**Kick-off: two-row plug transplanter**

Small vegetable growers raise seedlings in plug trays, then pay a crew to set them by hand. Our dealers want a walk-behind transplanter that one person steers while it empties the trays and plants two rows unaided. We plan for 150 machines a year.

It has to fit:
- rows 450 mm apart and plants 300 mm apart, on beds 800 mm wide at the top
- the growers' flexible tray: 315 mm wide, 22 rows of ten cells, 27 mm from row to row, cells 38 mm deep, with slots along both edges; plugs can be pushed out through the cell floors

It has to:
- set at least 50 plants a minute in each row, in furrows adjustable to 40 mm deep
- carry four spare trays of 40 N each, warn before the plants run out, and stop rather than leave gaps
- raise its working parts at least 120 mm clear at the headland, where one person turns it with no more than 150 N at the handles
- put 150 N m on each driven wheel, and bear 200 N pressed down on a grip
- work a full day away from the mains, in rain and wet soil, with any electrics on 12 V
- weigh no more than 200 kg, measure no more than 2.5 m in length, and pass a 1 m tunnel door with no spare trays aboard
- back up only while a control is held, start only with the drive disengaged, and have its moving parts guarded

Factory cost should stay below €6,500, tooling included.

We are an ordinary farm-machinery works with assembly, machining, welding and painting. Within reach are the usual foundries, forges, moulders, pressing and sheet-metal shops, printing bureaus, gear cutters, heat treaters, rubber and electronics firms, and the trade's stockists.

**Design reasoning**

**Two plants a second**

I aim for 60 plants a minute in each row, which leaves a margin over 50. At 300 mm spacing that is 0.30 m/s, a slow walk. Both rows together use a tray row of ten every 5 s.

Two wheels at 150 N m on a 240 mm radius pull 1,250 N. At 12 rpm that takes 2 × 150 × 1.26 = 0.38 kW. Eight hours at that pull need 3 kWh before losses, or some 25 kg of battery at 0.12 kWh/kg. A 2 kW petrol engine weighs 13.5 kg and refuels in the field, so petrol wins on mass and cost.

**Wheels on the bed, engine out in front**

Wheels in the paths would stand outside an 800 mm bed. With 100 mm tyres they would measure at least 1,000 mm overall and jam in the tunnel door. The drive wheels therefore run on the bed, in line with the rows and ahead of the openers, which cut into the middle of their tracks.

The feeder, discs and press wheels make a long, heavy tail. The engine goes far forward, with a steel weight under the front of its bed. The 2.5 m limit leaves room for that overhang.

**Ten plugs at a stroke**

A single gripper would have to fetch a plug every 0.6 s even at the minimum rate, over a 315 mm wide tray. That means fast axes, motors and a controller, which the cost aim rules out. Emptying a whole row at once leaves 5 s for each cycle, slow enough for cams.

The tray runs down a sloping bed and round a 115 mm bend. Two 12-tooth star wheels engage its edge slots, and a 12-slot Geneva wheel moves them 30 degrees, exactly one 27 mm row, then locks them. Ten 6 mm pins on an aluminium bar, with a stroke of 52 mm, push the plugs into a receiver. This swings half a turn, and a fixed stainless comb strips the plugs onto two outward conveyors.

At each conveyor's end a plug waits against a rubber flap. A claw with a rubber finger presses it between two foam-faced vertical belts. Only the finger enters the nip, so a trapped hand meets rubber that buckles.

**Setting the plant without dragging it**

A reciprocating planting beak would have to match the ground's speed once a second. Rotating discs do so continuously. The 296 mm rubber discs work in pairs, each disc splayed 5 degrees, so that a pair grips in front and lets go behind. They make 0.36 turn a plant. At the middle of the foam rim, 134 mm out, that is 2π × 134 × 0.36 = 303 mm, which matches the spacing.

The opener ahead has a 10 mm wear-steel shank and slides through 45 mm. Leaning press wheels close the furrow.

**One gear train keeps time with the ground**

Everything timed is geared to the wheels. One wheel turn covers π × 480 = 1,508 mm and turns the planting shaft five times: 302 mm a plant. Other spacings need another pair of sprockets. A freewheel lets the planter stand still while the machine backs.

From engine to wheels the reduction is 2.25 by belt, 3.5 × 3.5 × 3 in the gearbox and 25/15 by chain, 138 in all. The wheels ask 2 × 150 × 15/25 = 180 N m of the gearbox output, which is rated at 200. Each 08B chain pulls 90 N m / 30.5 mm = 2.95 kN, a sixth of its breaking load. A dog clutch on each side steers.

If the feeder jams, a 4 mm aluminium rivet shears at about 40 N m (12.6 mm² × 15 mm × 210 MPa) and spares the gears behind it.

**Getting off the ground at the headland**

Raising the permitted 200 kg by 120 mm takes 235 J. With a hand lever moving 0.5 m, that is 470 N a stroke, too much for every row end. A hydraulic cylinder swings both wheel arms down instead.

At the working height, with the whole weight on the wheels, it needs about 2,460 N × 290 / 191 = 3.7 kN, the heavier front weight included. The 32 mm bore gives 5.6 kN at 70 bar. Full stroke raises the frame 201 mm and brings the axle 201 mm back, closer under the centre of mass. A threaded collar on the rod sets the working height. An 0.8 mm restrictor makes the machine sink slowly, even after a hose bursts.

**What 150 a year allows**

- Frame and brackets are mostly S235 tube and laser-cut plate, welded. The plates' holes come with the cut, and there is no tooling to pay off.
- The wheel arms are 8 mm S355, because each wheel runs 123 mm outboard of its plate.
- The gearbox halves are sand-cast A356 with 6 mm walls and 1.2 degrees of draft. Die-casting tools would not pay at 150 pairs.
- The gearbox's gears and shafts are 16MnCr5; the planting gears and shafts are mostly C45.
- Six chain, arm and belt covers are formed ASA, rounded and tapered to leave the mould.
- The receiver is printed in PA12, since its ten undercut pockets would need a costly mould.
- Engine, hydraulics, chains, bearings, drive wheels and most hand controls are bought.

**Hoses, cables and the stop circuit**

The gearbox sump supplies the pump. At 3.6 l/min, the 12 mm suction bore keeps the oil at 0.5 m/s. Two clips carry hoses and cables past the feeder.

One microswitch under the tray sounds a buzzer when the next tray has room. A second stops the engine four tray rows later, about 20 s. A clutch switch allows starting only with the drive out. In reverse, letting go of a button under the left thumb earths the ignition.

**Building and servicing it**

The welded frame takes belts and conveyors first, then feed shafts, discs and openers. Gearbox, wheel arms and engine follow. The feeder is built on a bench and shimmed in between the frame's cheeks. Press wheels, handles and racks come last. Jack screws tighten the wheel chains, and rollers that shift in slots the two long planting chains.

**Against the brief**

- Bed 800 mm: met, as the tyres span 450 + 100 = 550 mm.
- Growers' tray: the feeder is drawn to its sizes; its run round the 115 and 75 mm bends is to be tested.
- Rows 450 mm: met. Spacing: 302 mm, met before wheel slip, which needs testing.
- Rate: 60 a minute by gearing, met; reliable plug handling is to be tested.
- Furrow: 45 mm, met. Nothing senses the ground, so depth follows the bed.
- Spare trays: met for the rods' strength; the more heavily loaded rod of a rack sees 26 N × 169 mm / 50 mm³ = 88 MPa, where S235 yields at 235. Trays overhang their narrow racks, and whether they stay on over rough ground is to be tested.
- Warning and stop: provided for the tray's end, to be tested. An empty cell or a sheared feeder rivet still leaves gaps: missed until a plug sensor in each row stops the engine.
- Headland clearance: about 156 mm under lowered openers, but only while the handles hold the frame level: missed until that takes no more than 150 N.
- Handle force: missed. I estimate 270 N to raise the press wheels, the price of the long tail. While these still stand on the ground the frame leans back, with the grips 1.35 m behind the raised axle and the front weight 0.9 m ahead. To leave 120 N, the weight must grow by 150 N × 1.35 m / 0.9 m = 225 N, or 23 kg. What full trays add, and whether the machine then tips forward once level, must still be checked.
- Wheel torque: to be tested. Engine and gearing give it. At full lift, with the heavier front weight, the outer axle bearing carries up to (1.23 kN × 184.5 mm + 2.95 kN × 79.5 mm) / 56.4 mm = 8.2 kN, before any side force. A 6205 has a static rating of only 7.8 kN, so the axles run in 6305s, whose 11.6 kN is 1.4 times the load. The side force of a turn, which acts 240 mm below the axle, must still be set against that margin.
- Grip load: the handle bears it, with 200 N × 432 mm / 690 mm³ = 125 MPa at its rear bolt even without help from the struts, again under 235; the posts and side plates that hold it are to be tested.
- Full day, rain and soil: to be tested.
- 12 V: met for the alarm; the ignition, its interlocks and the hour meter run off the engine's magneto, which isn't 12 V. Does the buyer except them? If not, they must change.
- Mass: missed, at an estimated 228 kg, or 251 with the heavier front weight, before the added guards. I see no cheap way to shed 51 kg or more; would the buyer accept them?
- Length 2.24 m and width 0.90 m: met.
- Held reverse and safe start: provided, to be tested.
- Guards: missed in part. Covers and hoods close off the chains, the drive belts and the outer gears, but the planting discs, the receiver, the conveyors and vertical belts, and stretches of the slow cross shafts run open. Bolted covers must close off the receiver, conveyors and belts, side shields the discs and tubes the shafts; what they add to the mass and at the handles has to be worked out, and the front weight with it.
- Cost: not costed; parts, labour and tooling must be priced before release. The single engine, cam timing and untooled plate serve it.

There is no road gear, so moving between fields is as slow as planting.

The model that follows has neither the added guards and plug sensors nor the heavier front weight yet. These, the tests and pricing named above, and the buyer's answers on the mass and the magneto hold up its release.

design.py (build123d, millimetres) builds the pieces and their assembly, and ends with product, the parts list, where each made piece names the folder of its shop programs. Its other words: bodies: what moves as one, the first standing still; joins: how the copies of a body hold; joints: a tree, each at 0 in the pose drawn; loops: pins that close a linkage; couples: gears, screws, belts and cables; followers: pushed along until they touch; rolls: how it runs on the floor; springs: their two ends; cables: drawn only; order: each copy with the way it comes from, and how far; show: about six seconds of the product at work; along: threaded on before the wire is fixed; pushed: stays until it is moved on; digs: goes into the ground; carries: the load of its use; yearly: how many are made in a year; spec: the ratings, loads, sizes and flows of such a product; drives: what moves each axis; tools: tool points with their payload. Part 1 of 7:

FILE: design.py
"""Walk-behind two-row plug transplanter: tray feeder, row pusher, receiver, cross conveyors, claws, vertical belts and planting discs."""
import contextlib
import functools
import math

from build123d import *


def polar(p, r, angle):
    return (p[0] + r * math.cos(math.radians(angle)), p[1] + r * math.sin(math.radians(angle)))


def heading(p, q):
    return math.degrees(math.atan2(q[1] - p[1], q[0] - p[0]))


def shifted(p, u, v, angle=0):
    return polar(polar(p, u, angle), v, angle + 90)


def meshing(a, a_turn, a_teeth, b, b_teeth):
    """The angle at which the gear at b stands in mesh with the gear at a."""
    line = heading(a, b)
    return (line + 180 + (180 + (line - a_turn) * a_teeth) / b_teeth) % (360 / b_teeth)


def meeting(a, ra, b, rb):
    """The place that lies ra from a and rb from b, to the left of the line from a to b."""
    d = math.dist(a, b)
    return polar(a, ra, heading(a, b) + math.degrees(math.acos((ra * ra + d * d - rb * rb) / (2 * ra * d))))


def beside_chain(a, a_teeth, b, b_teeth, along, out):
    """A place along the run that passes to the left from the sprocket at a to that at b, and out from its pitch line."""
    ra, rb = (LIGHT_CHAIN["pitch"] / 2 / math.sin(math.pi / teeth) for teeth in (a_teeth, b_teeth))
    return shifted(a, along, ra + out, heading(a, b) + math.degrees(math.asin((rb - ra) / math.dist(a, b))))


def hook_ends(x, a, b, r):
    """The two ends of a spring that is hooked over pins of radius r at a and b."""
    return [Vector(x, *polar(p, s * (r + 1.5), heading(b, a))) for s, p in ((1, a), (-1, b))]


# x is to the right and y forward. A pair is (y, z), a place in the side view; its angles run from +y toward +z.
ROW = 225  # half the row spacing
SIDES = (1, -1)
TIGHT = 0.03  # interference of a press fit
BEND = 1.5  # inside radius of folds in sheet, times its thickness
EDGE_BREAK = 0.3  # on the cut edges of the large plates and covers that a hand meets

# Tray: 10 x 22 cells
TRAY_W, TRAY_T, TRAY_ROWS, ROW_PITCH = 315, 1.2, 22, 27
CELL_TOP, CELL_FLOOR, CELL_DEEP = 23, 15, 38
CELLS = [s * (19 + 28 * k) for s in SIDES for k in range(5)]
SLOT_X = 150.5  # index slots in its edges
# Its path: down the bed, round the nose, back under the pusher, up at the rear and out below the bed
SLOPE, LOOP_R = 34, 115
NOSE, TAIL = (285, 680), (135, 680)  # centres of the two bends
NOSE_ARC = math.radians(180 - SLOPE) * LOOP_R
BED_RUN = 23.5 * ROW_PITCH - math.radians(90 - SLOPE) * LOOP_R  # the 24th row stands before the pins
EXIT_RISE, EXIT_R = 45, 75  # the last bend turns the empty tray rearward, to the bed's slope
EXIT_START = BED_RUN + NOSE_ARC + NOSE[0] - TAIL[0] + math.pi / 2 * LOOP_R + EXIT_RISE
EXIT_END = EXIT_START + math.radians(90 - SLOPE) * EXIT_R


def on_path(s, out=0):
    """The place s along the tray's path and out from its face, and the way that its cells open there."""
    under = s - BED_RUN - NOSE_ARC
    rear = under - (NOSE[0] - TAIL[0])
    if s <= BED_RUN:
        return shifted(NOSE, LOOP_R + out, BED_RUN - s, 90 - SLOPE), 90 - SLOPE
    if under <= 0:
        way = 90 - SLOPE - math.degrees((s - BED_RUN) / LOOP_R)
        return polar(NOSE, LOOP_R + out, way), way
    if rear <= 0:
        return shifted(NOSE, -under, -LOOP_R - out), -90
    if s > EXIT_START:
        turn = math.degrees((min(s, EXIT_END) - EXIT_START) / EXIT_R)
        return shifted(shifted(TAIL, -LOOP_R - EXIT_R, EXIT_RISE), EXIT_R - out, max(s - EXIT_END, 0), turn), turn - 180
    way = -90 - min(math.degrees(rear / LOOP_R), 90)
    return shifted(TAIL, LOOP_R + out, -max(rear - math.pi / 2 * LOOP_R, 0), way), way


# Frame
RAIL_X, RAIL_Z, RAIL_W, RAIL_H, RAIL_WALL, RAIL_END = 71, 390, 30, 40, 3, 1720
RAIL_IN, RAIL_OUT, RAIL_TOP = RAIL_X - RAIL_W / 2, RAIL_X + RAIL_W / 2, RAIL_Z + RAIL_H / 2
BEAM_Y, BEAM_L, BEAM_W, BEAM_H = 95, 730, 40, 25
BEAM_LOW = RAIL_TOP - BEAM_H
OUTRIGGER, SQUARE = (545, 387), 30
BULKHEAD_Y, BULKHEAD_T = 450, 4
CHEEK_X, CHEEK_T = 204, 6
CHEEK_OUT, SHIM = CHEEK_X + CHEEK_T, 1  # gearbox and feeder go in with this play on each side, and are shimmed
HANGER_X, PLATE_T, M6_T, M8_T = 72, 4, 6, 8  # plain plates, and those that carry such threads
CASE_X = 400  # inner face of the white chain case, on the left
CASE_OUT = CASE_X + PLATE_T
STAY_BOLTS, CASE_BOLT = [(525, 348), (565, 348)], (BEAM_Y, 358)
APRON_Y, LEAF_Y, STRAP_SCREWS, APRON_T = 131, 240, 40, 1.2  # their screws, in straps between the rails
LINER_D, LINER_HOLE = 14, 14.2  # a sleeve is welded into a tube wherever a bolt clamps across it

# Shafts, bearings and pins
SHAFT, SHAFT_PLAY = 15, 0.04
AXLE, JOURNAL, SHOULDER, GEAR_SEAT = 25, 25.01, 30, 26  # k6 under the 6005 and 6305 bearings
SPINDLE = 12
UNIT_BOLTS, UNIT_FOOT, UNIT_H = 53, 6.5, 18.5  # KFL002 flange bearing unit
HUB_D, HUB_L, HUB_PIN, HUB_SPIGOT, HUB_FLAT = 25, 13.5, 8, 21, 9  # the flat clocks what is welded on
PIN, KEY_W, KEY_H, KEY_FLOOR, KEY_TOP = 4, 8, 7, 8.5, 15.8  # DIN 6885 keys
LIGHT_CHAIN = dict(pitch=9.525, roller=6.35, inner=5.72, plate=8.2, tooth=5.3)  # 06B
HEAVY_CHAIN = dict(pitch=12.7, roller=8.51, inner=7.75, plate=11.8, tooth=7.2)  # 08B
SMALL, LARGE = 15, 25  # sprocket teeth
SPROCKET_L, SPROCKET_PIN = 20, 11
JOCKEY_D, JOCKEY_L = 26, 26  # rollers on the slack runs of the two long chains
JOCKEY_OUT = (JOCKEY_D + LIGHT_CHAIN["plate"]) / 2

# Gearbox: 3.5 forward or 2.8 in reverse, then 3.5 and 3 to 1, and a take-off shaft for planting
PINION_Z, WHEEL_Z, REVERSE_Z, BULL_Z, FINE, COARSE = 18, 63, 50, 54, 2, 2.5
OUTPUT = (650, 330)
SECOND = polar(OUTPUT, COARSE * (PINION_Z + BULL_Z) / 2, 25)
FIRST = polar(SECOND, FINE * (PINION_Z + WHEEL_Z) / 2, 35)
INPUT = polar(FIRST, FINE * (PINION_Z + WHEEL_Z) / 2, 50)
TAKE_OFF = polar(SECOND, FINE * WHEEL_Z, 105)
REVERSE = meeting(INPUT, FINE * PINION_Z, FIRST, FINE * (PINION_Z + REVERSE_Z) / 2)
SECOND_TURN = meshing(OUTPUT, 90, BULL_Z, SECOND, PINION_Z)
FIRST_TURN = meshing(SECOND, SECOND_TURN, WHEEL_Z, FIRST, PINION_Z) + 360 / PINION_Z
REVERSE_TURN = meshing(FIRST, FIRST_TURN, REVERSE_Z, REVERSE, PINION_Z)
INPUT_TURN = meshing(FIRST, FIRST_TURN, WHEEL_Z, INPUT, PINION_Z)
TAKE_OFF_TURN = meshing(SECOND, SECOND_TURN, WHEEL_Z, TAKE_OFF, WHEEL_Z)
BOX_ROOM = [(*OUTPUT, 74), (*SECOND, 70), (*FIRST, 70), (*INPUT, 48), (*TAKE_OFF, 70)]
BOX_HALF, BOX_WALL, BOX_FLANGE, BOX_RIM, BOX_DRAFT, BOX_FACE = 34, 6, 8, 23, 1.2, RAIL_IN - SHIM
BOX_BOLTS = [polar(c, c[2] + 15, a) for c, a in ((BOX_ROOM[0], 190), (BOX_ROOM[0], 265), (BOX_ROOM[1], 298), (BOX_ROOM[2], 310), (BOX_ROOM[3], 25), (BOX_ROOM[4], 75), (BOX_ROOM[4], 150))]
BOX_BOLTS.append(shifted(OUTPUT, 130, 86, heading(OUTPUT, TAKE_OFF)))
BOX_DOWELS = [polar(BOX_ROOM[0], 89, 228), polar(BOX_ROOM[4], 85, 108)]
DOWEL_SLOT = [polar(BOX_DOWELS[1], s, heading(*BOX_DOWELS)) for s in SIDES]  # in the left half the first dowel locates, and the second only clocks, in a slot that points at the first
BOX_MOUNTS = [(574, RAIL_Z), (882, RAIL_Z)]
BOX_PORTS = [(760, 440), polar(OUTPUT, 62, 265)]  # oil return and filler; suction and drain, at the floor of the sump
SUCTION_PORT, SUCTION_BORE, SUCTION_HOSE = 18, 12, 20  # M18 x 1.5 ends on a DN12 hose: the oil flows at 0.5 m/s, and the pump sucks under 0.2 bar even cold
BOSS_D, BOSS_BOLTS, BOSS_DEEP, BOSS_HOLE, MOUNT_DEEP = 78, 62, 14, 32, 25
SEAT_D, SEAT_W, SEAL_D, SEAL_W = 47, 12, 40, 7  # H7 round the 6005 bearings, whose outer rings stand still
SMALL_SEAT, SMALL_SEAT_W = 35, 11  # H7 round the input shaft's 6202
LOW_STAGE, MID_STAGE, TOP_STAGE = -7, -3, 17  # where the three stages' gears meet their shoulders
WHEEL_FACE, WHEEL_HUB, WEB_HOLE, BULL_FACE, SLEEVE_L = 14, 17, 25, 24, 20
SEAT_END, FREE = BOX_HALF + SEAT_W, AXLE - 0.06
SEAT_FLOOR = SEAT_END + 0.1  # leaves the shafts their end play
NEEDLE_TRACK, NEEDLE_D, NEEDLE_L = 24.99, 32, 20  # h5 in the HK2520 bearings beside the chains
SLIDER_BORE, SLIDER_STOP, SLIDER_KEY = 17, 28, (-28, 56)  # the input pinion slides from forward through neutral to reverse
SLIDER_X, REVERSE_X = TOP_STAGE - 1, LOW_STAGE - WHEEL_FACE
SHIFT_TRAVEL, SHIFT_REACH, SHIFT_TURN, SHIFT_ROD, SHIFT_END, SHIFT_FORK, SHIFT_THROAT = SLIDER_X - REVERSE_X, 40, 150, 12, -62, 20, 22
SHIFT = polar(INPUT, SHIFT_REACH, SHIFT_TURN)
GUIDE_SEAT, GUIDE_END, REVERSE_PIN_END = 18, SHIFT_END - SHIFT_TRAVEL - 13, -50
SMALL_KEY = dict(width=5, floor=5.5)
POINT_LAND = 0.3  # the teeth that slide into mesh are pointed at 90 degrees, to so wide a ridge
FREEWHEEL_L, FREEWHEEL_HUB = 30, 42  # HFL2530: it drives the take-off shaft forward only, so the planter stands while the machine backs

# Wheel arms, wheels and lift
TYRE_D, TYRE_W, RIM_D = 480, 100, 254  # 4.00-10
ARM_L, ARM_X, ARM_T, ARM_DEPTH = 304, 98, 8, 26  # 68 pitches of chain
ARM_OUT = ARM_X + ARM_T
ARM_TURN = -math.degrees(math.asin((OUTPUT[1] - TYRE_D / 2) / ARM_L))
WHEEL = polar(OUTPUT, ARM_L, ARM_TURN)
ARM_CHAIN_X, WHEEL_PIN_X, AXLE_IN, AXLE_OUT = 120, 250, 28, 266
AXLE_SEAT_D, AXLE_SEAT_W, HOUSING_BORE, AXLE_SPACER = 62, 17, 54, 11  # H7 round the wheels' 6305-2RS bearings
TAKE_UP = (-1, 8)  # each axle housing slides so far along its arm, before a jack screw, to tighten the chain
TAKE_UP_MIDDLE, TAKE_UP_LUG, TAKE_UP_SCREW = ARM_L + sum(TAKE_UP) / 2, ARM_L - 58, 50
AXLE_FLANGE_T, AXLE_BOLTS = 6, [(u, v) for u in (-27, 27) for v in (-42, 42)]
AXLE_SEAL = (43, 78, 5)  # a rubber ring, stretched by 3 onto the wheel sprocket's hub, wipes the cover
ARM_ROOM = [(0, -5, 49), (TAKE_UP_MIDDLE, -10, 75)]  # the lower run may sag by 20
ARM_SCREWS = [polar(ARM_ROOM[0], 55, 180), (150, 60.5), (150, -75.5), polar(ARM_ROOM[1], 81, 0)]
NOSE_D, PIVOT_D, PIVOT_X, HOUSING_D = 40, 56, 72, 70
RAM_EYE, TORQUE_TUBE, TORQUE_D, TORQUE_T = (164, -115), (122, -118), 42, 10  # in the arm's own coordinates
TORQUE_BOLTS = [shifted(TORQUE_TUBE, u, 0) for u in (-36, 36)]
ARM_LOBE, ARM_LOBE_ROOT = 18, (48, -20)  # the lobe round these bolts runs out into the arm's axle end without a notch
RAM_FOOT, RAM_CLOSED, RAM_STROKE, RAM_PIN, RAM_EYE_W = (1231, 345), 450, 225, 16, 20
RAM_BARREL, COLLAR_L, COLLAR_SPARE = 338, 80, 25  # the collar on its rod stops it at the working depth
RAM_LUG, RAM_PORTS, PORT = 10.5, (38, 285), 12  # ports M12 x 1.5, ISO 9974
RESTRICTOR = 0.8  # the cylinder's cap end drains through this orifice, so the machine sinks slowly; its disc lifts to let oil in
RAM_HEAD = shifted(OUTPUT, *RAM_EYE, ARM_TURN)
RAM_OUT = math.dist(RAM_FOOT, RAM_HEAD) - RAM_CLOSED
AXLE_SEATS = (AXLE_IN + 4, ARM_CHAIN_X - HEAVY_CHAIN["tooth"] / 2 - AXLE_SPACER)  # the two bearings' outer faces
AXLE_CLIP = AXLE_SEATS[1] + AXLE_SPACER + 30

# Dog clutches: two to steer, one for planting
JAWS, JAW_D, JAW_IN, JAW_H, JAW_PLAY, JAW_RAMP = 15, 60, 44, 3.5, 0.5, 8  # the ramp helps them out under load, and is too flat to throw them out
DOG_D, DOG_NECK, DOG_L, DOG_GROOVE, DOG_TRAVEL, DOG_SPRING, JAW_BACK, PILOT = 50, 38, 30, 18, 4.5, 26, 6, 12
STEER_X, PLANT_X = 146, -128  # where the jaws meet
FORK_L, FORK_TAIL, FORK_T, FORK_IN, FORK_PIN, FORK_BOLT, FORK_GAP = 56, 126, 6, 25.7, 8, 10, 64
STEER_FORK, PLANT_FORK = [x + DOG_GROOVE + DOG_TRAVEL / 2 for x in (STEER_X, PLANT_X)]
STEER_PIVOT, PLANT_PIVOT, PLANT_TAIL = polar(OUTPUT, FORK_L, 180), polar(TAKE_OFF, FORK_L, 90), shifted(TAKE_OFF, FORK_IN + FORK_T / 2, FORK_L + FORK_TAIL)
STEER_LUG, LUG_HOLE, ADJUSTER_L = 125, 13, 16  # where the cables' sheaths end
DOG_GUARD, DOG_GUARD_FROM, DOG_GUARD_WALL, DOG_GUARD_SCREWS = 74, 133, 2.5, [(-74, s * 18) for s in SIDES]
DOG_WINDOW = (37, 66)  # degrees from the rear; the fork's plates pass with 2 to spare
FORK_MIDDLE = FORK_IN + FORK_T / 2
FORK_BASE_BOLTS = [(-96, s * 20) for s in SIDES]  # the steering forks' brackets bolt on, behind the output shaft
FORK_SWING = 2 * math.degrees(math.asin(DOG_TRAVEL / 2 / FORK_L))
STEER_CLIP, PLANT_CLIP = STEER_X + DOG_L + DOG_SPRING + 2, PLANT_X + DOG_L + DOG_SPRING + 2

# Engine and belt clutch
BED_T, BED_BOLTS = 6, (1170, 1320, 1690)  # the engine and a front weight stand far forward, to balance the feeder and the row units at the headland
BED_WINDOW = (BED_BOLTS[1] + 40, 1490)  # the middle bolts hold the bed down at the toes of the cylinder's lugs, and the window begins beyond them
WEIGHT, WEIGHT_Y, WEIGHT_BOLTS = (140, 90, 120), RAIL_END + 49, [(x, y) for x in (-50, 50) for y in (-25, 25)]
BUMPER = [(s * 100, RAIL_END + y, 0) for s, y in ((1, -65), (1, 125), (-1, 125), (-1, -65))]
ENGINE_X, ENGINE_UP, ENGINE_SHAFT = 80, 90, 20
ENGINE = (1580, RAIL_TOP + BED_T + ENGINE_UP)
ENGINE_FEET = [(x, y) for x in (-33, -105) for y in (-55, 80)]
BELT_X, ENGINE_PULLEY, INPUT_PULLEY, IDLER_D = 110, 71, 160, 50
IDLER_PIVOT, IDLER_ARM, IDLER_TURN, IDLER_SWING, IDLER_T = (935, 585), 165, -32, 20, 8  # its swing slackens the belt by 20
IDLER = polar(IDLER_PIVOT, IDLER_ARM, IDLER_TURN)
TAIL_R, TAIL_TURN, POST_GROOVES = 45, -100, (27.5, 36)
IDLER_TAIL = polar(IDLER_PIVOT, TAIL_R, TAIL_TURN)
SHOE_D = 22  # with the clutch out, a spring presses this shoe onto the belt and so brakes the wheels
SHOE_ON = polar(INPUT, INPUT_PULLEY / 2 + 3 + SHOE_D / 2, 95)
SHOE = polar(IDLER_PIVOT, math.dist(IDLER_PIVOT, SHOE_ON), heading(IDLER_PIVOT, SHOE_ON) - IDLER_SWING)
BELT_LUG, BRAKE_ANCHOR, BRAKE_SPRING = (885, IDLER_TAIL[1]), (1066, IDLER_TAIL[1]), (17, 2.2)
CLUTCH_SPRING, THIMBLE_D, THIMBLE_TRAVEL = 50, 15, 7.5  # the cable's sheath bears on a spring, which keeps the belt tight as it wears
PUMP, PUMP_SLOT, PUMP_SHAFT, GROOVE_PITCH = (1425, 615), 12, 15, 15  # its own belt drives it whenever the engine runs
STRAINER_AT, INTERLOCK_AT = (-25, 1140), (1160, 480)
KEEPERS = [polar(ENGINE, 49.5, a) for a in (80, -65)]  # they lift the slack belt out of the engine's pulley
GUARD_ROOM = [(*INPUT, 90), (*ENGINE, 64), (*PUMP, 54), (842, 594, 24)]
GUARD_SCREWS = [polar(c, c[2] + 6, a) for c, a in ((GUARD_ROOM[0], 185), (GUARD_ROOM[1], 320), (GUARD_ROOM[2], 75), (GUARD_ROOM[3], 110))] + [(1376, 420.5), (1130, 649)]
GUARD_BOLTS, BELT_FACE = [(1240, RAIL_Z), (1480, RAIL_Z)], RAIL_OUT + M6_T
BRAKE_ENDS = hook_ends(BELT_FACE - POST_GROOVES[0], IDLER_TAIL, BRAKE_ANCHOR, 3.5)
WALL, RIM = 2, 12  # formed covers
PULLEY_KEY, PUMP_BELT_X = BELT_X - 6, BELT_X + GROOVE_PITCH
CLUTCH_SWITCH = shifted(polar(IDLER_PIVOT, TAIL_R, TAIL_TURN + IDLER_SWING), 15.4, -30)  # the arm's post holds it down while the clutch is out
MAIN_WHEELS = [(*INPUT, INPUT_PULLEY / 2), (*ENGINE, ENGINE_PULLEY / 2), (*IDLER, -IDLER_D / 2 - 3)]
PUMP_WHEELS = [(*p, ENGINE_PULLEY / 2) for p in (ENGINE, PUMP)]

# Press wheels and scrapers
PRESS, PRESS_D, PRESS_W, PRESS_LEAN, PRESS_OFF, HOOP_T, SPIDER_T = (20, 191), 380, 50, 12, 82, 2, 3
HOOP_EDGE = 0.5
PRESS_HUB, PRESS_HUB_IN, PRESS_HUB_OUT, SPIDER_AT, SHIELD_D, SHIELD_SCREWS = 45, -26, 34, 2, 330, 105
CRADLE_T, FOOT_BOLTS = 6, 32
SCRAPER_ROD, SCRAPER_ROD_L, ROD_D = (-182, 291), 625, 19
SCRAPER_TOP, SCRAPER_TURN, SCRAPER_L, SCRAPER_T = (-196, 277), 252, 95, 3
SCRAPER_KNEE, BLADE_TURN, BLADE_L, BLADE_X = polar(SCRAPER_TOP, SCRAPER_L, SCRAPER_TURN), 314, 98, 74
BLADE_SCREWS = [(u, 21) for u in (-11, 11)]
STUB_D = 14.99  # g6: the 6202 bearings are tight in the hubs, which turn, and slide on
STUB_ROOT = -(PRESS_OFF - CRADLE_T / 2) / math.cos(math.radians(PRESS_LEAN))

# Planting discs, closing rollers and openers
DISC, DISC_D, DISC_T, DISC_SPLAY, DISC_PINCH, DISC_OFF = (250, 155), 296, 4, 5, -35, 17.8
FOAM_T, FOAM_W, DISC_SCREWS, DISC_HUB, HEXAGON = 8, 28, 28, 30, 14
DRIVER, DRIVER_LAND, DRIVER_PLAY, HUB_SOCKET, BOOT_T = 21, 4, 0.35, 5, 15  # a short hard hexagon rocks in each splayed hub, in grease
CARRIER_AT, CARRIER_T, CARRIER_FOOT, CARRIER_BOLTS = 34, 6, (68, 127), 13
CLOSER, CLOSER_D, CLOSER_L = (23, 150), 22, 80
DISC_LINE = 111.8
DISC_DRIVE = polar(DISC, 180, DISC_LINE)  # 58 pitches of chain to the discs, 134 to the take-off shaft
RED_CHAIN_X = 60
RED_ROOM = [(*DISC, 52), (*DISC_DRIVE, 34)]
RED_SCREWS = [polar(DISC, 58, 290), polar(DISC_DRIVE, 40, 15), polar(DISC_DRIVE, 40, 205)]
OPENER_DEPTH, OPENER_H, OPENER_HALF, OPENER_T, SHANK_T = 45, 90, 22, 3, 10
OPENER_BOLTS, SHANK_LAND, SHANK_BEVEL = [(482, 180), (482, 246)], 0.5, 20
SHANK_TOE, SHANK_RAKE, SHANK_FRONT = (466, 0), 12, 500  # the edge is raked back, clear of the tyre at full lift
DISC_BOSS = (12, 44)  # along the disc's axis

# Conveyors, vertical belts and claws
PLUG_Y, BELT_W = 426, 40
CONVEYOR_Z, CONVEYOR_IN, CONVEYOR_OUT, CONVEYOR_D, CONVEYOR_T = 484.5, 17, 194, 28, 1.5
NIP_HALF, NIP_TOP, NIP_LOW, PULLEY_D, FOAM_BELT_T = 44, 428, 195, 60, 6
NIP_GAP = 2 * (NIP_HALF - FOAM_BELT_T) - PULLEY_D
BOSS_L, SPINDLE_BOSS, IDLER_L, PULLEY_PIN = 29, 22, 50, -27.5
GEAR_Y, GEAR_FACE = BULKHEAD_Y + BOSS_L + 1.2, 10
BEVEL_M, BEVEL_SMALL, BEVEL_LARGE, BEVEL_PINS = 1.5, 20, 30, (29, 26)
FEED, FEED_M, FEED_SMALL, FEED_LARGE, FEED_GEAR_X = (534, NIP_TOP), 1.5, 17, 85, -232
CROSS = (FEED[0] + math.sqrt((FEED_M * (FEED_SMALL + FEED_LARGE) / 2) ** 2 - (CONVEYOR_Z - NIP_TOP) ** 2), CONVEYOR_Z)
FEED_TURN = heading(FEED, CROSS)
CROSS_TURN = meshing(FEED, FEED_TURN, FEED_SMALL, CROSS, FEED_LARGE)
ROCKER, CLAW_X, CLAW_HEAD, CLAW_EYE = (610, 565), 225, (417, 575), (540, 538)  # its steel keeps 25 from all that it closes on
FINGER_L, FINGER_W, FINGER_T, FINGER_SCREWS = 92, 22, 10, [shifted(CLAW_HEAD, s * 7.5, 0) for s in SIDES]  # only this rubber finger goes down between the belts
# Each plug waits between the conveyor's end and a rubber flap, until the finger presses it through
KEEPER_LIP, KEEPER_SLOPE, KEEPER_L, KEEPER_T, KEEPER_TAB = (ROW + 1.5, 475), 35, 38, 2, 14
KEEPER_SCREWS = [(KEEPER_L - KEEPER_TAB / 2, s * 11) for s in SIDES]
CRANK_R, CRANK_X, CRANK_L = 12.5, 229, 11
CRANK_PIN = polar(FEED, CRANK_R, 0)
WHITE_CHAIN_X = (-416, -436.2)  # to the discs, to the feed shaft
WHITE_JOCKEY = [beside_chain(TAKE_OFF, SMALL, DISC_DRIVE, LARGE, 455, JOCKEY_OUT - k) for k in (-2, 0, 40)]  # its slot's start, its place, its slot's end
WHITE_ROOM = [(*DISC_DRIVE, 52), (*WHITE_JOCKEY[1], 21), (*TAKE_OFF, 42)]
WHITE_SCREWS = [polar(DISC_DRIVE, 58, 220), shifted(FEED, 60, -51, heading(FEED, TAKE_OFF)), polar(TAKE_OFF, 48, 20), shifted(DISC_DRIVE, 240, 53.5, heading(DISC_DRIVE, TAKE_OFF))]
WHITE_DEPTH, WHITE_SLOPE = 55, (515, 0.062)
BEVEL_X, ROW_BEVEL_TURN = ROW - NIP_HALF, 180 / BEVEL_LARGE
GEAR_PIN = GEAR_FACE + 5.5
SPINDLE_ENDS = FEED[0] - 17 - PLUG_Y, GEAR_Y + GEAR_FACE + 11 - PLUG_Y
SPACER_L, CLAW_ROD_T = 6.5, 3

# Feeder
SIDE_X, SIDE_T, GUIDE_T, GUIDE_W, GUIDE_GAP = 158.5, 5, 5, 10, 4
SIDE_OUT = SIDE_X + SIDE_T
# The comb's teeth ramp each plug down out of its pocket, and their level run holds it clear of the lips
COMB_KNEE, COMB_ROOT, COMB_FLAT, COMB_TURN, COMB_L, COMB_T, COMB_SCREWS = (401, 524), 128, 16, 25, 40, 2, 43
TIE_BARS, TIE_SCREWS = [(-12.95, 700), (175, 790), shifted(COMB_KNEE, COMB_SCREWS, ROD_D / 2, COMB_ROOT)], (-89, 0, 89)
FEEDER_MOUNTS, COVER_MOUNTS = [(490, 680), (545, 640)], [(135, 775), (150, 845)]
SIDE_WINDOWS = [[(48, 725), (50, 655), (95, 600), (205, 595), (205, 630), (104, 640), (104, 725)], [(250, 595), (320, 600), (362, 635), (250, 635)]]  # for lightness, clear of cam and pusher
BED_FROM, BED_TO, BED_DROP, BED_SHEET = 60, 425, CELL_DEEP, 1.5
BED_SLOTS = [(x, BED_FROM + 25 + 40 * k) for x in (-146, 0, 146) for k in range(9)]
BED_SCREWS = [on_path(s, -25)[0] for s in (230, 400)]
COVER_Y, COVER_LOW, COVER_HIGH, COVER_TOP, COVER_T = 105, 755, 858, 945, 1.2
STRIP_Y, STRIP_Z, STRIP_SCREW, SKIRT_SCREWS = -8, 752, (-28, 752), [(x, 848) for x in (-100, 100)]
# Two shortage switches lie under the tray: the first warns once the next tray has room on the bed, the second stops the engine four rows later, as the tray leaves the star wheels
SWITCH_AT, SWITCH_SPAN, SWITCH_DROP, SWITCH_HOLES = 13 * ROW_PITCH, 4 * ROW_PITCH, 9.1, [(-11.1, 5.15), (11.1, -5.15)]
STAR_TEETH = 12
STAR_R = STAR_TEETH * ROW_PITCH / 2 / math.pi
INDEX = on_path(18.5 * ROW_PITCH, -STAR_R)[0]
CAMSHAFT, TIMING_M, TIMING_Z, TIMING_X = (158, NOSE[1]), 1.5, 52, 192
GENEVA = polar(CAMSHAFT, TIMING_M * TIMING_Z, 16)  # 102 pitches of chain
GENEVA_SPAN, GENEVA_LINE = math.dist(GENEVA, INDEX), heading(GENEVA, INDEX)
GENEVA_CRANK, GENEVA_R = (GENEVA_SPAN * f(math.pi / STAR_TEETH) for f in (math.sin, math.cos))
GENEVA_TURN, GENEVA_PIN, LOCK_R, GENEVA_T = GENEVA_LINE + 78, 6, 13, 5
TIMING_TURN = meshing(GENEVA, GENEVA_TURN, TIMING_Z, CAMSHAFT, TIMING_Z)
DRIVE_PLATE_X, FEEDER_CHAIN_X, GENEVA_BOSS = 252, 275.55, 43.5
FEEDER_JOCKEY = [beside_chain(GENEVA, SMALL, CROSS, SMALL, 62, JOCKEY_OUT - k) for k in (-2, 0, 28)]
DRIVE_ROOM = [(*CROSS, 35), (*FEEDER_JOCKEY[1], 20), (*GENEVA, 35)]
DRIVE_POSTS, DRIVE_SCREWS = [(228, 632), (440, 661), (560, 606)], [polar(GENEVA, 41, 150), polar(CROSS, 41, 330), *[shifted(CROSS, 200, v, heading(CROSS, GENEVA)) for v in (-55.5, 41)]]
PUSH_STROKE, PUSH_PIN, PUSH_TIP, PUSH_BAR_Y, PUSH_BAR, PUSH_ROD, PUSH_ROD_X = 52, 6, 355, 221, (284, 30, 20), 12, 61
PUSH_BUSH = PUSH_ROD + 2  # H7 round the bar's bushes
PIN_GUIDE, CAM_BASE, CAM_T, FOLLOWER_D = (12, 25), 22, 8, 19
PUSH_SPRING = PUSH_TIP - PIN_GUIDE[0] - PUSH_BAR_Y - PUSH_BAR[1] - 1
PUSH_TIMING, SWING_TIMING = (5, 125, 127, 225), (142, 235, 245, 350)  # degrees of a cycle: out, held, back
RECEIVER, RECEIVER_R, RECEIVER_Z, SECTOR_Z, SECTOR_M = (425, 604), 76, 17, 104, 2
SECTOR = polar(RECEIVER, SECTOR_M * (RECEIVER_Z + SECTOR_Z) / 2, -36.6)
SECTOR_X, SECTOR_T, SECTOR_ARM, SECTOR_ARM_TURN, SECTOR_SWING = -174.2, 6, 66, -85, 180 * RECEIVER_Z / SECTOR_Z
SECTOR_TURNS = SECTOR_ARM_TURN, 2 * heading(SECTOR, CROSS) - SECTOR_ARM_TURN - SECTOR_SWING  # one cam lifts the receiver, a second forces it down through the comb
SECTOR_ROLLERS, SECTOR_HOOK, STUD_L = [polar(SECTOR, SECTOR_ARM, turn) for turn in SECTOR_TURNS], polar(SECTOR, 40, 20), 20
SPRING_ANCHOR, SPRING_X, SECTOR_SPRING = (572, 635), -192, (16, 2)
RECEIVER_TURN = meshing(SECTOR, heading(SECTOR, RECEIVER), SECTOR_Z, RECEIVER, RECEIVER_Z)
CAM_X = SECTOR_X - SECTOR_T - CAM_T - 2.5, SECTOR_X - SECTOR_T + STUD_L + 2.5  # outer faces of the two cams
STAR_X, STAR_T, STAR_TURN = SLOT_X - 1.5, 3, 90 - SLOPE
RECEIVER_END, RECEIVER_ARM_X, RECEIVER_GEAR_X = 144, 144.5, -SIDE_OUT - 21.2
RECEIVER_CLIP = SIDE_OUT + 2.1  # with the gear's hub at the other end, it leaves the receiver 0.3 of end play
POCKET, POCKET_D, POCKET_MOUTH, POCKET_BACK, JOURNAL_D = polar(RECEIVER, RECEIVER_R, 90), 19, 17, 38, 10
# A link turns the pockets ahead of their arms, so that the plants are drawn down over the conveyors and never swing out below them
POCKET_PIVOT, POCKET_TAIL, LINK_PIVOT = shifted(POCKET, 24.5, -1), shifted(POCKET, -5, -9), shifted(RECEIVER, 24, 1.5)
GUIDE_Y = PUSH_TIP - PIN_GUIDE[0] / 2
GUIDE_BOLTS = [(GUIDE_Y, NOSE[1] + s * 6.5) for s in SIDES]
PIN_DEEP, BRACKET_SCREWS = 12, (27, 41)
PUSH_ROLLER_Y, PUSH_ROLLER_X = CAMSHAFT[0] + CAM_BASE + FOLLOWER_D / 2, 6.5
SPRING_ENDS = hook_ends(SPRING_X, SECTOR_HOOK, SPRING_ANCHOR, 4)

# Hoods over the open gears: the flat face, the edges that are folded, their depth, and the two or three posts
HOOD_T, HOOD_POST = 1.5, 52.5
BELT_HOOD = dict(face=[(213, 342), (315, 342), (315, 474), (213, 474), (213, 446), (227, 446), (227, 410), (213, 410)], folds=(1, 2), depth=45, posts=[(235, 355), (295, 355)])
FEED_HOOD = dict(face=[(357, 543), (455, 482), (518, 482), (518, 408), (524, 408), (524, 438), (544, 438), (544, 408), (666, 408), (666, 598), (384, 662)], folds=(8, 9, 10), depth=52, posts=[(655, 538), (652, 422), (510, 618)])  # over the left claw too
SECTOR_HOOD = dict(face=[(378, 572), (400, 528), (506, 528), (506, 610), (530, 610), (530, 645), (378, 645)], folds=(5, 6, 0), depth=24.5, posts=[(391, 632), (391, 580)])
SECTOR_POST, CLAW_GUARD = 24, [(372, 535), (372, 649), (452, 649), (535, 612)]
TIMING_HOOD = dict(face=[(115, 645), (217, 645), (217, 716), (250, 716), (250, 645), (386, 668), (386, 776), (332, 830), (207, 830), (185, 748), (115, 748)], folds=(5, 6, 7, 10), depth=51, posts=[(127, 735), (374, 688)])
CRANK_HOOD = dict(face=[(512, 382), (598, 382), (598, 433), (570, 435), (512, 472)], folds=(0, 1), depth=48, posts=[(524, 394), (585, 397)])
CLIPS, CLIP_UP, CLIP_SCREW = [(300, 570), (575, 528)], 20.3, 27  # two clips carry the hoses and cables past the feeder
CLIP_SCREWS = [(y, z - s * CLIP_SCREW) for s, (y, z) in zip(SIDES, CLIPS)]

# Handles and controls
HANDLE_D, HANDLE_WALL, HANDLE_R = 25, 2, 60
HANDLE = [(200, 215, 575), (200, -25, 575), (200, -65, 771), (381, -130, 1082), (381, -372, 1092)]
HANDLE_BOLTS = [(y, HANDLE[0][2]) for y in (60, 140)]
LOW_TUBE_D, STRUT_D = 22, 20
STRAP_BOLTS = (-45, -15, 15, 45)  # hold the tie strap on the low tube
LOW_TUBE_Z, TOP_BAR_Z, STRUT_TOP, STRUT_FOOT, STRUT_BOLTS = 636, 1008, 90, 22, 56
LOW_TUBE = Vector(HANDLE[1]) + (Vector(HANDLE[2]) - HANDLE[1]) * ((LOW_TUBE_Z - HANDLE[1][2]) / (HANDLE[2][2] - HANDLE[1][2]))
TOP_BAR = Vector(HANDLE[2]) + (Vector(HANDLE[3]) - HANDLE[2]) * ((TOP_BAR_Z - HANDLE[2][2]) / (HANDLE[3][2] - HANDLE[2][2]))
HANDLE_RAKE = heading(HANDLE[1][1:], HANDLE[2][1:])
GRIP_L, LEVER_AT, LEVER_SWING, THROTTLE_AT, CLAMP_SCREW = 118, 142, 22, 180, 21
BUTTON_AT = 178  # the machine backs only while this button on the left handle is held
LEVER_PIVOT, LEVER_CABLE = (-8, -27), -62  # the steering levers draw 14 of cable, the forks need 10
STUB_Y, QUADRANT_L, QUADRANT_X, HAND_LEVER_L, HAND_LEVER_SWING = 198, 84, 258, 150, 80
LEVER_STOP, LEVER_LUG, LEVER_LINE, PAST_CENTRE = (19, 185), 80, 260, 12  # the cable passes dead centre before the stop, and so holds the lever there
LEVER_EYES = [polar((0, 0), r, LEVER_LINE - 180 + PAST_CENTRE) for r in (62, 24)]  # they draw 23 and 12 of cable
CONSOLE, CONSOLE_SIZE, SHELF_T, CONSOLE_WALL = (265, -112), (100, 84, 66), 2, 3
SHELF_Z = TOP_BAR_Z + ROD_D / 2 + SHELF_T
CONSOLE_SCREWS = [(x, y) for x in (-42, 42) for y in (-34, 34)]
BOARD, BOARD_AT, BOARD_HOLES, BOARD_UP = (66, 46, 1.6), (0, 4), [(x, y) for x in (-29, 29) for y in (-19, 19)], 6
BOARD_TERMINALS = (-20, -6, 8, 19.5)  # battery, shortage switches, ignition, override switch
BATTERY_BOX, BATTERY_AT, BATTERY_SCREWS, GLAND_AT = (64, 118, 50), (-14, 62), [(-16, -65), (-16, 65)], (-18, 48.5)
VALVE_AT, VALVE_BOLTS, VALVE_H, VALVE_PORTS = 150, 20, 52, [(y, z) for y in (-15, 15) for z in (12, 40)]  # a spanner passes between the unions
SHIFT_AT, SHIFT_SWING = 96, 60  # the gear lever
UPPER_RUN = Vector(HANDLE[3]) - HANDLE[2]
STRUT_RUN = Vector(STRUT_TOP, LOW_TUBE.Y, LOW_TUBE.Z) - Vector(STRUT_FOOT, BEAM_Y - 2, RAIL_TOP + PLATE_T)
STRUT_LEAN = STRUT_RUN.get_angle(Vector(0, 0, 1))
STOP_SWITCH = (-15, -19)
METER_Z, OVERRIDE_AT, GROMMETS = 34, (-22, 14), [(-12, -28), (12, -28)]
TRIO, BUNDLE, PAIR = [(5, 18), (3, 0), (5, -18)], [(5, 0), (3, -22), (5, -45), (3, -67), (5, -90), (4, -112)], [(4, 11), (4, -11)]  # cables that are tied to a tube: diameter and angle

# Racks for spare trays
POST_Y, POST_D, POST_LOW, POST_TOP, POST_BOLTS = 645, 22, 565, 1120, (585, 635)
RACK_Y, RACK_TIERS, RACK_SLOPE, RACK_L, RACK_IN, RACK_OUT = 450, (1122, 878), -17, 600, 278, 420
RACK_TUBE, RACK_ROD, RACK_ROD_L, RACK_ARMS = 13, 8, 260, (175, 520)
RACK_STOP = [(-38, 0, 0), (-38, 0, 45), (38, 0, 45), (38, 0, 0)]  # keeps the tray from sliding off in front
RACK_DROP = (RACK_TUBE + RACK_ROD) / 2  # spine and rods lie so far under the loop


# ---------------------------------------------------------------- shapes that many pieces share
UP = (Align.CENTER, Align.CENTER, Align.MIN)
CUT = Mode.SUBTRACT


def rounded(points, radii, closed=False):
    """A wire through the points, its corners rounded."""
    points, edges, corners = [Vector(p) for p in points], [], []
    for k, (p, r) in enumerate(zip(points, radii)):
        a, b = (points[k - 1] - p).normalized(), (points[(k + 1) % len(points)] - p).normalized()
        half = math.radians(a.get_angle(b)) / 2
        if r and (closed or 0 < k < len(points) - 1):
            corners.append((p + a * r / math.tan(half), p + (a + b).normalized() * (r / math.sin(half) - r), p + b * r / math.tan(half)))
        else:
            corners.append((p,))
    for here, there in zip(corners, corners[1:] + corners[:1] * closed):
        if len(here) > 1:
            edges.append(Edge.make_three_point_arc(*here))
        if (here[-1] - there[0]).length > 1e-6:
            edges.append(Edge.make_line(here[-1], there[0]))
    return Wire(edges)


def outline(r, *points, mode=Mode.ADD):
    """A polygon with corners of radius r; a third number gives a corner its own."""
    add(Face(rounded([p[:2] for p in points], [p[2] if len(p) > 2 else r for p in points], True)), mode=mode)


def both_sides(*points):
    """An outline from its right half."""
    return [*points, *[(-p[0], *p[1:]) for p in reversed(points)]]


def tangents(circles):
    """For each circle (u, v, r), the angle of the place where a band round them all leaves it, anticlockwise; r < 0 is passed on the inside."""
    return [heading(a, b) - math.degrees(math.acos((a[2] - b[2]) / math.dist(a[:2], b[:2]))) for a, b in zip(circles, circles[1:] + circles[:1])]


def band(circles, grow=0):
    circles = [(u, v, r + grow) for u, v, r in circles]
    leave, edges = tangents(circles), []
    for k, c in enumerate(circles):
        wrap = (leave[k] - leave[k - 1]) % 360 - 360 * (c[2] < 0)
        after = circles[(k + 1) % len(circles)]
        edges.append(Edge.make_three_point_arc(*[polar(c, c[2], leave[k] - wrap * f) for f in (1, 0.5, 0)]))
        edges.append(Edge.make_line(polar(c, c[2], leave[k]), polar(after, after[2], leave[k])))
    return Wire(edges)


def hull(*circles, grow=0, mode=Mode.ADD):
    add(Face(band(list(circles), grow)), mode=mode)


def folded(t, *points):
    """The section of a sheet that is folded along the points and lies to their left."""
    ways = [heading(a, b) for a, b in zip(points, points[1:])]
    turns = [0, *[(b - a + 180) % 360 - 180 for a, b in zip(ways, ways[1:])], 0]
    near = [(*p, (BEND * t + t * (turn > 0)) * bool(turn)) for p, turn in zip(points, turns)]
    far = [(*polar(p, t / math.cos(math.radians(turn / 2)), way + 90 + turn / 2), (BEND * t + t * (turn < 0)) * bool(turn)) for p, turn, way in zip(points, turns, ways[:1] + ways)]
    outline(0, *near, *far[::-1])


def holes(d, *points):
    with Locations(*points):
        Circle(d / 2, mode=CUT)


def curved_slot(centre, r, start, swing, width):
    ends = [polar(centre, r, start + swing * k) for k in (0, 1)]
    arcs = [[polar(centre, r + s * width / 2, start + swing * f) for f in (0, 0.5, 1)] for s in SIDES]
    arcs += [[polar(p, width / 2, way + a) for a in (0, 90, 180)] for p, way in zip(ends, (start + 180, start + swing))]
    add(Face(Wire([Edge.make_three_point_arc(*arc) for arc in arcs])), mode=CUT)


def slot(a, b, width):
    hull((*a, width / 2), (*b, width / 2), mode=CUT)


def hub_hole(centre=(0, 0)):
    """Takes a hub's spigot, with its flat toward +x."""
    r, u = HUB_SPIGOT / 2, HUB_FLAT + 0.05
    ends = [shifted(centre, u, s * math.sqrt(r * r - u * u)) for s in SIDES]
    add(Face(Wire([Edge.make_three_point_arc(ends[0], polar(centre, r, 180), ends[1]), Edge.make_line(ends[1], ends[0])])), mode=CUT)


def unit_holes(centre, angle=0, d=6):
    """Shaft hole and two M6 threads or screw holes for a KFL002 flange bearing unit."""
    holes(19, centre)
    holes(d, *unit_bolts(centre, angle))


def unit_bolts(centre, angle=0):
    return [polar(centre, s * UNIT_BOLTS / 2, angle) for s in SIDES]


def turned(*section, mode=Mode.ADD):
    """Revolves a section, given as (diameter, z), about z."""
    revolve(Face(Wire.make_polygon([(d / 2, 0, z) for d, z in section])), Axis.Z, mode=mode)


def sleeve(bore, d, low, high, c=0.5):
    inside = [(bore + 2 * c, high), (bore, high - c), (bore, low + c), (bore + 2 * c, low)] if bore and c else [(bore, high), (bore, low)]
    turned(*([(d - 2 * c, low), (d, low + c), (d, high - c), (d - 2 * c, high)] if c else [(d, low), (d, high)]), *inside)


def rod(d, start, end, mode=Mode.ADD):
    add(Solid.make_cylinder(d / 2, (Vector(end) - Vector(start)).length, Plane(start, z_dir=Vector(end) - Vector(start))), mode=mode)


def block(xs, ys, zs, mode=Mode.ADD):
    add(Solid.make_box(*[abs(b - a) for a, b in (xs, ys, zs)], Plane((min(xs), min(ys), min(zs)))), mode=mode)


def cross_hole(z, angle=0, d=PIN):
    rod(d, (*polar((0, 0), -60, angle), z), (*polar((0, 0), 60, angle), z), CUT)


def tapped_end(d, top, deep):
    """A blind thread down from z = top."""
    core = {6: 5, 8: 6.8}[d]
    turned((0, top), (d + 1, top), (d, top - 0.5), (d, top - deep), (core, top - deep), (core, top - deep - 3), (0, top - deep - 3 - 0.3 * core), mode=CUT)


def key_seat(low, length, angle=0, width=KEY_W, floor=KEY_FLOOR):
    seat = Face(band([(low + width / 2, 0, width / 2), (low + length - width / 2, 0, width / 2)]))
    add(Solid.extrude(Plane((floor, 0, 0), x_dir=(0, 0, 1), z_dir=(1, 0, 0)) * seat, (10, 0, 0)).rotate(Axis.Z, angle), mode=CUT)


def keyway(width=KEY_W, top=KEY_TOP):
    block((0, top), (-width / 2, width / 2), (-100, 100), CUT)


def chamfered_bore(d, low, high, c=0.5):
    turned((0, low), (d + 2 * c, low), (d, low + c), (d, high - c), (d + 2 * c, high), (0, high), mode=CUT)


def lead_in(centre, d, z, way, c=0.8):
    """Chamfers the mouth, at z, of a bore that runs along way * z."""
    add(Solid.make_cone(d / 2 + c + 1, d / 2, c + 1, Plane((*centre, z - way), z_dir=(0, 0, way))), mode=CUT)


def tooth_half(module, teeth, r, backlash):
    """Half the angle, in degrees, that an involute tooth of 20 degrees spans at radius r."""
    base = module * teeth / 2 * math.cos(math.radians(20))
    roll = math.acos(min(base / r, 1))
    return math.degrees((math.pi / 2 - backlash / module) / teeth + math.tan(math.radians(20)) - math.radians(20) - math.tan(roll) + roll)


@functools.cache
def gear_face(module, teeth, backlash=0.12):
    """A spur gear's outline, a tooth on +x."""
    root, tip = module * (teeth / 2 - 1.25), module * (teeth / 2 + 1)
    low = max(root, module * teeth / 2 * math.cos(math.radians(20)))
    flank = [(r, tooth_half(module, teeth, r, backlash)) for r in (low, (low + tip) / 2, tip)]
    foot, edges = flank[0][1], []
    for k in range(teeth):
        at = k * 360 / teeth
        up, down = ([polar((0, 0), r, at + s * a) for r, a in flank] for s in (-1, 1))
        edges += [Edge.make_three_point_arc(*up), Edge.make_line(up[2], down[2]), Edge.make_three_point_arc(*down[::-1])]
        gap = [down[0], *[polar((0, 0), root, a) for a in (at + foot, at + 360 / teeth - foot) if low > root], polar((0, 0), low, at + 360 / teeth - foot)]
        edges += [Edge.make_line(p, q) for p, q in zip(gap, gap[1:])]
    return Face(Wire(edges))


def toothed(face, low, high):
    extrude(Pos(0, 0, low) * face, high - low, dir=(0, 0, 1))


def web_holes(module, teeth, hub, face):
    """Six holes lighten a wheel, midway between its hub and its teeth."""
    with PolarLocations((module * (teeth - 2.5) + hub) / 4, 6, start_angle=30):
        Cylinder(WEB_HOLE / 2, face, align=UP, mode=CUT)


def point_path(teeth):
    """The floor of the vee that points the two teeth beside a gap, as (radius, depth) from the root circle outward."""
    return [(r, r * math.tan(math.pi / teeth) - POINT_LAND / 2) for r in (FINE * (teeth / 2 - 1), FINE * (teeth / 2 + 1.5))]


def pointed(teeth, z, way):
    """Points the teeth's ends at z, which look along way * z."""
    (inner, shallow), (outer, deep) = point_path(teeth)
    vee = Solid.make_loft([Wire.make_polygon([(r, 0, z - way * depth), (r, depth + 1, z + way), (r, -depth - 1, z + way)]) for r, depth in ((inner, shallow), (outer, deep))], ruled=True)
    end = Solid.make_cone(0, shallow + 0.98, shallow + 0.98, Plane((inner, 0, z - way * (shallow - 0.02)), z_dir=(0, 0, way)))
    for cutter in (vee, end):
        with PolarLocations(0, teeth, start_angle=180 / teeth):
            add(cutter, mode=CUT)


def pitch_radius(chain, teeth):
    return chain["pitch"] / 2 / math.sin(math.pi / teeth)


def sprocket_face(chain, teeth):
    """A sprocket's outline, a roller's seat on +x."""
    r, seat, edges = pitch_radius(chain, teeth), 0.52 * chain["roller"], []
    tip = r + 0.2 * chain["pitch"]
    for k in range(teeth):
        at, step = k * 360 / teeth, 360 / teeth
        arc = [polar(polar((0, 0), r, at), seat, at + a) for a in (240, 180, 120)]
        run = [arc[2], polar((0, 0), tip, at + 0.44 * step), polar((0, 0), tip, at + 0.56 * step), polar(polar((0, 0), r, at + step), seat, at + step + 240)]
        edges += [Edge.make_three_point_arc(*arc), *[Edge.make_line(p, q) for p, q in zip(run, run[1:])]]
    return Face(Wire(edges))


def cycle(angle, timing):
    """How far a cam has moved its follower, from 0 to 1."""
    out, back = ((1 - math.cos(math.pi * min(max((angle % 360 - a) / (b - a), 0), 1))) / 2 for a, b in (timing[:2], timing[2:]))
    return out - back


def cam_face(roller, play=0.02):
    """The cam that a follower rolls on, whose centre is at roller(angle) in the cam's own coordinates."""
    points = []
    for angle in range(0, 360, 3):
        here, way = roller(angle), heading(roller(angle - 0.1), roller(angle + 0.1))
        points.append(min((polar(here, FOLLOWER_D / 2 + play, way + s * 90) for s in SIDES), key=lambda p: math.hypot(*p)))
    return Face(Wire([Edge.make_spline([Vector(p) for p in points], periodic=True)]))


def tube_along(d, wall, points, radius):
    way = rounded(points, [radius] * len(points))
    start = Plane(points[0], z_dir=Vector(points[1]) - Vector(points[0]))
    add(Solid.sweep(Face(Wire.make_circle(d / 2, start), [Wire.make_circle(d / 2 - wall, start)] if wall else []), way))

def box_tube(w, h, wall, low, high):
    with BuildSketch(Plane.XY.offset(low)) as section:
        RectangleRounded(w, h, wall + 1)
        RectangleRounded(w - 2 * wall, h - 2 * wall, 1, mode=CUT)
    extrude(section.sketch, high - low)


def dome(room, depth, inset, slope=(0, 0)):
    """The outside of a formed cover round these circles, or with inset its inside; its top may slope along x."""
    with BuildPart() as body:
        loft([Pos(0, 0, z) * Face(band(room, -inset - 0.05 * z)) for z in (-inset, depth + 50)], ruled=True)
        split(bisect_by=Plane((slope[0], 0, depth), z_dir=(-slope[1], 0, 1)).offset(-inset), keep=Keep.BOTTOM)
        fillet(body.faces().sort_by(Axis.Z)[-1].edges(), 7 - inset)
    return body.part


def formed_cover(room, depth, screws, openings=(), slope=(0, 0), flip=1):
    room, screws = [(u, flip * v, r) for u, v, r in room][::flip], [(u, flip * v) for u, v in screws]
    outer, inner = dome(room, depth, 0, slope), dome(room, depth, WALL, slope)
    with BuildPart() as cover:
        with BuildSketch():
            hull(*room, grow=RIM)
            holes(5.5, *screws)
        extrude(amount=WALL)
        add(outer)
        add(inner, mode=CUT)
        for u, v, d in openings:
            rod(d, (u, flip * v, depth - 10), (u, flip * v, depth + 10), CUT)
    return cover.part


def on_x(x, p=(0, 0), turn=0, side=1):
    """A place on a shaft across the machine: z along side * x, and x at the angle turn in the side view."""
    return Plane((x, *p), x_dir=(0, *polar((0, 0), 1, turn)), z_dir=(side, 0, 0)).location


def on_y(x, y, z, turn=0, side=1):
    u, v = polar((0, 0), 1, turn)
    return Plane((x, y, z), x_dir=(u, 0, v), z_dir=(0, side, 0)).location


def on_slope(p, way, x=0):
    """A place whose x is the machine's, and whose z points at the angle way in the side view."""
    return Plane((x, *p), x_dir=(1, 0, 0), z_dir=(0, *polar((0, 0), 1, way))).location


def disc_place(row, side):
    """z is the disc's axis, outward from the row; x points to where the pair pinches."""
    pinch, (c, s) = Vector(0, *polar((0, 0), 1, DISC_PINCH)), polar((0, 0), 1, DISC_SPLAY)
    return Plane((row + side * DISC_OFF, *DISC), x_dir=pinch * c - Vector(side * s, 0, 0), z_dir=Vector(side * c, 0, 0) + pinch * s).location


def press_place(row, side):
    c, s = polar((0, 0), 1, PRESS_LEAN)
    return Plane((row + side * PRESS_OFF, *PRESS), x_dir=(0, 1, 0), z_dir=(side * c, 0, -s)).location


# ---------------------------------------------------------------- standard parts
def hexagon(flats, low, high):
    with BuildSketch(Plane.XY.offset(low)) as section:
        RegularPolygon(flats / 2, 6, major_radius=False)
    return section.sketch, high - low


def shank(d, length, top=0):
    turned((0, top), (d, top), (d, 0.1 * d - length), (0.8 * d, -length), (0, -length))


def make_bolt(d, length):
    flats, high = {4: (7, 2.8), 5: (8, 3.5), 6: (10, 4), 8: (13, 5.3), 10: (16, 6.4)}[d]
    with BuildPart() as bolt:
        extrude(*hexagon(flats, 0, high))
        shank(d, length)
    return bolt.part


def make_cap_screw(d, length):
    head, key = {3: (5.5, 2.5), 5: (8.5, 4), 6: (10, 5)}[d]
    with BuildPart() as screw:
        turned((0, 0), (head, 0), (head, 0.9 * d), (0.9 * head, d), (0, d))
        extrude(*hexagon(key, 0.45 * d, d), mode=CUT)
        shank(d, length)
    return screw.part


def make_set_screw(d, length):
    with BuildPart() as screw:
        shank(d, length)
        extrude(*hexagon(d / 2, -0.4 * d, 0), mode=CUT)
    return screw.part


def make_shoulder_screw(d, length):
    thread, tail, neck, head, high = {8: (6, 11, (4.6, -2.6), 13, 5.5), 10: (8, 13, (6.2, -2.8), 16, 7)}[d]
    with BuildPart() as screw:
        turned((0, neck[1]), neck, (neck[0], 0), (d - 0.02, 0), (d - 0.02, length), (head, length), (head, length + high), (0, length + high))
        extrude(*hexagon(d / 2, length + high - 3, length + high), mode=CUT)
        shank(thread, tail, neck[1])
    return screw.part


def flanged_head(d, high):
    flats, flange = {5: (8, 11.8), 6: (10, 14.2), 8: (13, 17.9)}[d]
    extrude(*hexagon(flats, 0, high))
    turned((0, 0), (flange, 0), (flange, 1.1), (flats - 0.5, 0.3 * d + 0.2), (0, 0.3 * d + 0.2))


def make_flange_bolt(d, length):
    with BuildPart() as bolt:
        flanged_head(d, {6: 6.6, 8: 8.1}[d])
        shank(d, length)
    return bolt.part


def make_nut(d):
    with BuildPart() as nut:
        flanged_head(d, d)
        rod(d, (0, 0, 0), (0, 0, d), CUT)
    return nut.part


def make_lock_nut():
    with BuildPart() as nut:
        extrude(*hexagon(13, 0, 6.8))
        turned((0, 6.8), (12.2, 6.8), (12.2, 8.3), (10.4, 9.2), (0, 9.2))
        rod(8, (0, 0, 0), (0, 0, 10), CUT)
    return nut.part


def make_shear_rivet():
    with BuildPart() as rivet:
        turned((0, 2.4), (3, 2.1), (5.6, 1.1), (7, 0), (PIN, 0), (PIN, -30), (7, -30), (5.6, -31.1), (3, -32.1), (0, -32.4))
    return rivet.part


def make_adjuster():
    with BuildPart() as screw:
        shank(8, 10, ADJUSTER_L)
        extrude(*hexagon(13, 0, 4))  # its lock nut
        extrude(*hexagon(10, 8, ADJUSTER_L))
        shaft_bore(5.2)
    return screw.part


def tied(tube, cables):
    """The circles of the cables that lie on a tube."""
    return [(*polar((0, 0), (tube + d) / 2 + 0.1, angle), d / 2) for d, angle in cables]


def make_cable_tie(tube, cables, width):
    circles = [(0, 0, tube / 2), *[(u, v, r + 0.1) for u, v, r in tied(tube, cables)[::-1] if r > 1.5]]
    with BuildPart() as tie:
        with BuildSketch():
            hull(*circles, grow=1.3)
            hull(*circles, mode=CUT)
        extrude(amount=width / 2, both=True)
        block((-4, 4), (tube / 2 + 0.5, tube / 2 + 5.6), (-0.8 * width, 0.8 * width))
    return tie.part


def make_p_clip():
    with BuildPart() as clip:
        with BuildSketch(Plane.XZ):
            with Locations((0, CLIP_UP)):
                Circle(CLIP_UP)
            outline(0, (0, 0), (CLIP_SCREW + 8, 0), (CLIP_SCREW + 8, 2.2), (0, 2.2))
            holes(35, (0, CLIP_UP))
        extrude(amount=7.5, both=True)
        rod(6.4, (CLIP_SCREW, 0, 0), (CLIP_SCREW, 0, 3), CUT)
    return clip.part


def make_grommet():
    with BuildPart() as grommet:
        turned((12, 2), (21, 2), (21, 0), (16, 0), (16, -SHELF_T), (21, -SHELF_T), (21, -SHELF_T - 2), (12, -SHELF_T - 2))
    return grommet.part


def make_gland():
    with BuildPart() as gland:
        extrude(*hexagon(15, 0, 3.5))
        turned((0, -8), (12, -8), (12, 5.5), (16.8, 5.5), (16.8, 16), (12, 22), (0, 22))
        shaft_bore(4)
    return gland.part


def make_fuse_holder():
    with BuildPart() as holder:
        with BuildSketch():
            outline(3, (-7, -7), (7, -7), (7, 14), (-7, 14))
            holes(5.5, (0, 0))
        extrude(amount=2)
        block((-8, 8), (12, 44), (0, 26))
        fillet(holder.faces().sort_by(Axis.Z)[-1].edges(), 3)
    return holder.part


def make_ring(bore, d, length, c=0):
    with BuildPart() as ring:
        sleeve(bore, d, 0, length, c)
    return ring.part


def make_dowel(d, length):
    with BuildPart() as dowel:
        sleeve(0, d, 0, length, 0.1 * d)
    return dowel.part


def make_spring_pin(d, length):
    with BuildPart() as pin:
        sleeve(0.6 * d, d, -length / 2, length / 2, 0)
        block((-0.25, 0.25), (0, d), (-length, length), CUT)
    return pin.part


def make_key(length, width=KEY_W, high=KEY_H):
    with BuildPart() as key:
        with BuildSketch():
            SlotOverall(length, width)
        extrude(amount=high)
    return key.part


def make_circlip(groove, d, thick, gap=2):
    with BuildPart() as clip:
        sleeve(groove, d, 0, thick, 0)
        block((-gap / 2, gap / 2), (-d, 0), (0, thick), CUT)
    return clip.part


def make_bush(bore, d, length, flange, thick=1):
    with BuildPart() as bush:
        turned((bore + 0.04, thick), (flange, thick), (flange, 0), (d, 0), (d, thick + 0.8 - length), (d - 0.6, thick - length), (bore + 0.04, thick - length))
    return bush.part


def make_axle_bearing_inner():
    with BuildPart() as ring:  # its ridge stands for the balls
        turned((AXLE, 0), (36.6, 0), (36.6, 5), (42, 5), (42, 12), (36.6, 12), (36.6, AXLE_SEAT_W), (AXLE, AXLE_SEAT_W))
    return ring.part


def make_axle_bearing_outer():
    with BuildPart() as ring:
        sleeve(36.7, AXLE_SEAT_D, 0, AXLE_SEAT_W, 0.3)
        turned((0, 4.9), (42.1, 4.9), (42.1, 12.1), (0, 12.1), mode=CUT)
    return ring.part


def make_seal():
    with BuildPart() as seal:
        turned((AXLE + 0.5, 0), (SEAL_D, 0), (SEAL_D, SEAL_W), (36, SEAL_W), (36, 2), (29, 2), (29, 5.5), (AXLE - 0.6, 5.5))
    return seal.part


def make_unit_housing():
    with BuildPart() as housing:
        with BuildSketch():
            hull((UNIT_BOLTS / 2, 0, 7), (0, 0, 21), (-UNIT_BOLTS / 2, 0, 7), (0, 0, 21))
            holes(7, *unit_bolts((0, 0)))
        extrude(amount=UNIT_FOOT)
        turned((0, 0), (38, 0), (38, 11), (34, 13), (0, 13))
        turned((0, 0), (24.1, 0), (24.1, 3.9), (29.1, 3.9), (29.1, 10.1), (24.1, 10.1), (24.1, 13), (0, 13), mode=CUT)
    return housing.part


def shaft_bore(bore):
    """A round bore, or with None the one for the hexagon shaft."""
    if bore:
        rod(bore, (0, 0, -60), (0, 0, 60), CUT)
    else:
        with BuildSketch(Plane.XY.offset(-60)) as section:
            RegularPolygon(HEXAGON / 2 + 0.05, 6, major_radius=False, rotation=30)
        extrude(section.sketch, 120, mode=CUT)


def make_unit_ring(bore):
    with BuildPart() as ring:
        turned((0, 1), (24, 1), (24, 4), (29, 4), (29, 10), (24, 10), (24, UNIT_H), (0, UNIT_H))
        shaft_bore(bore)
        rod(4, (0, 0, 15.7), (13, 0, 15.7), CUT)
    return ring.part
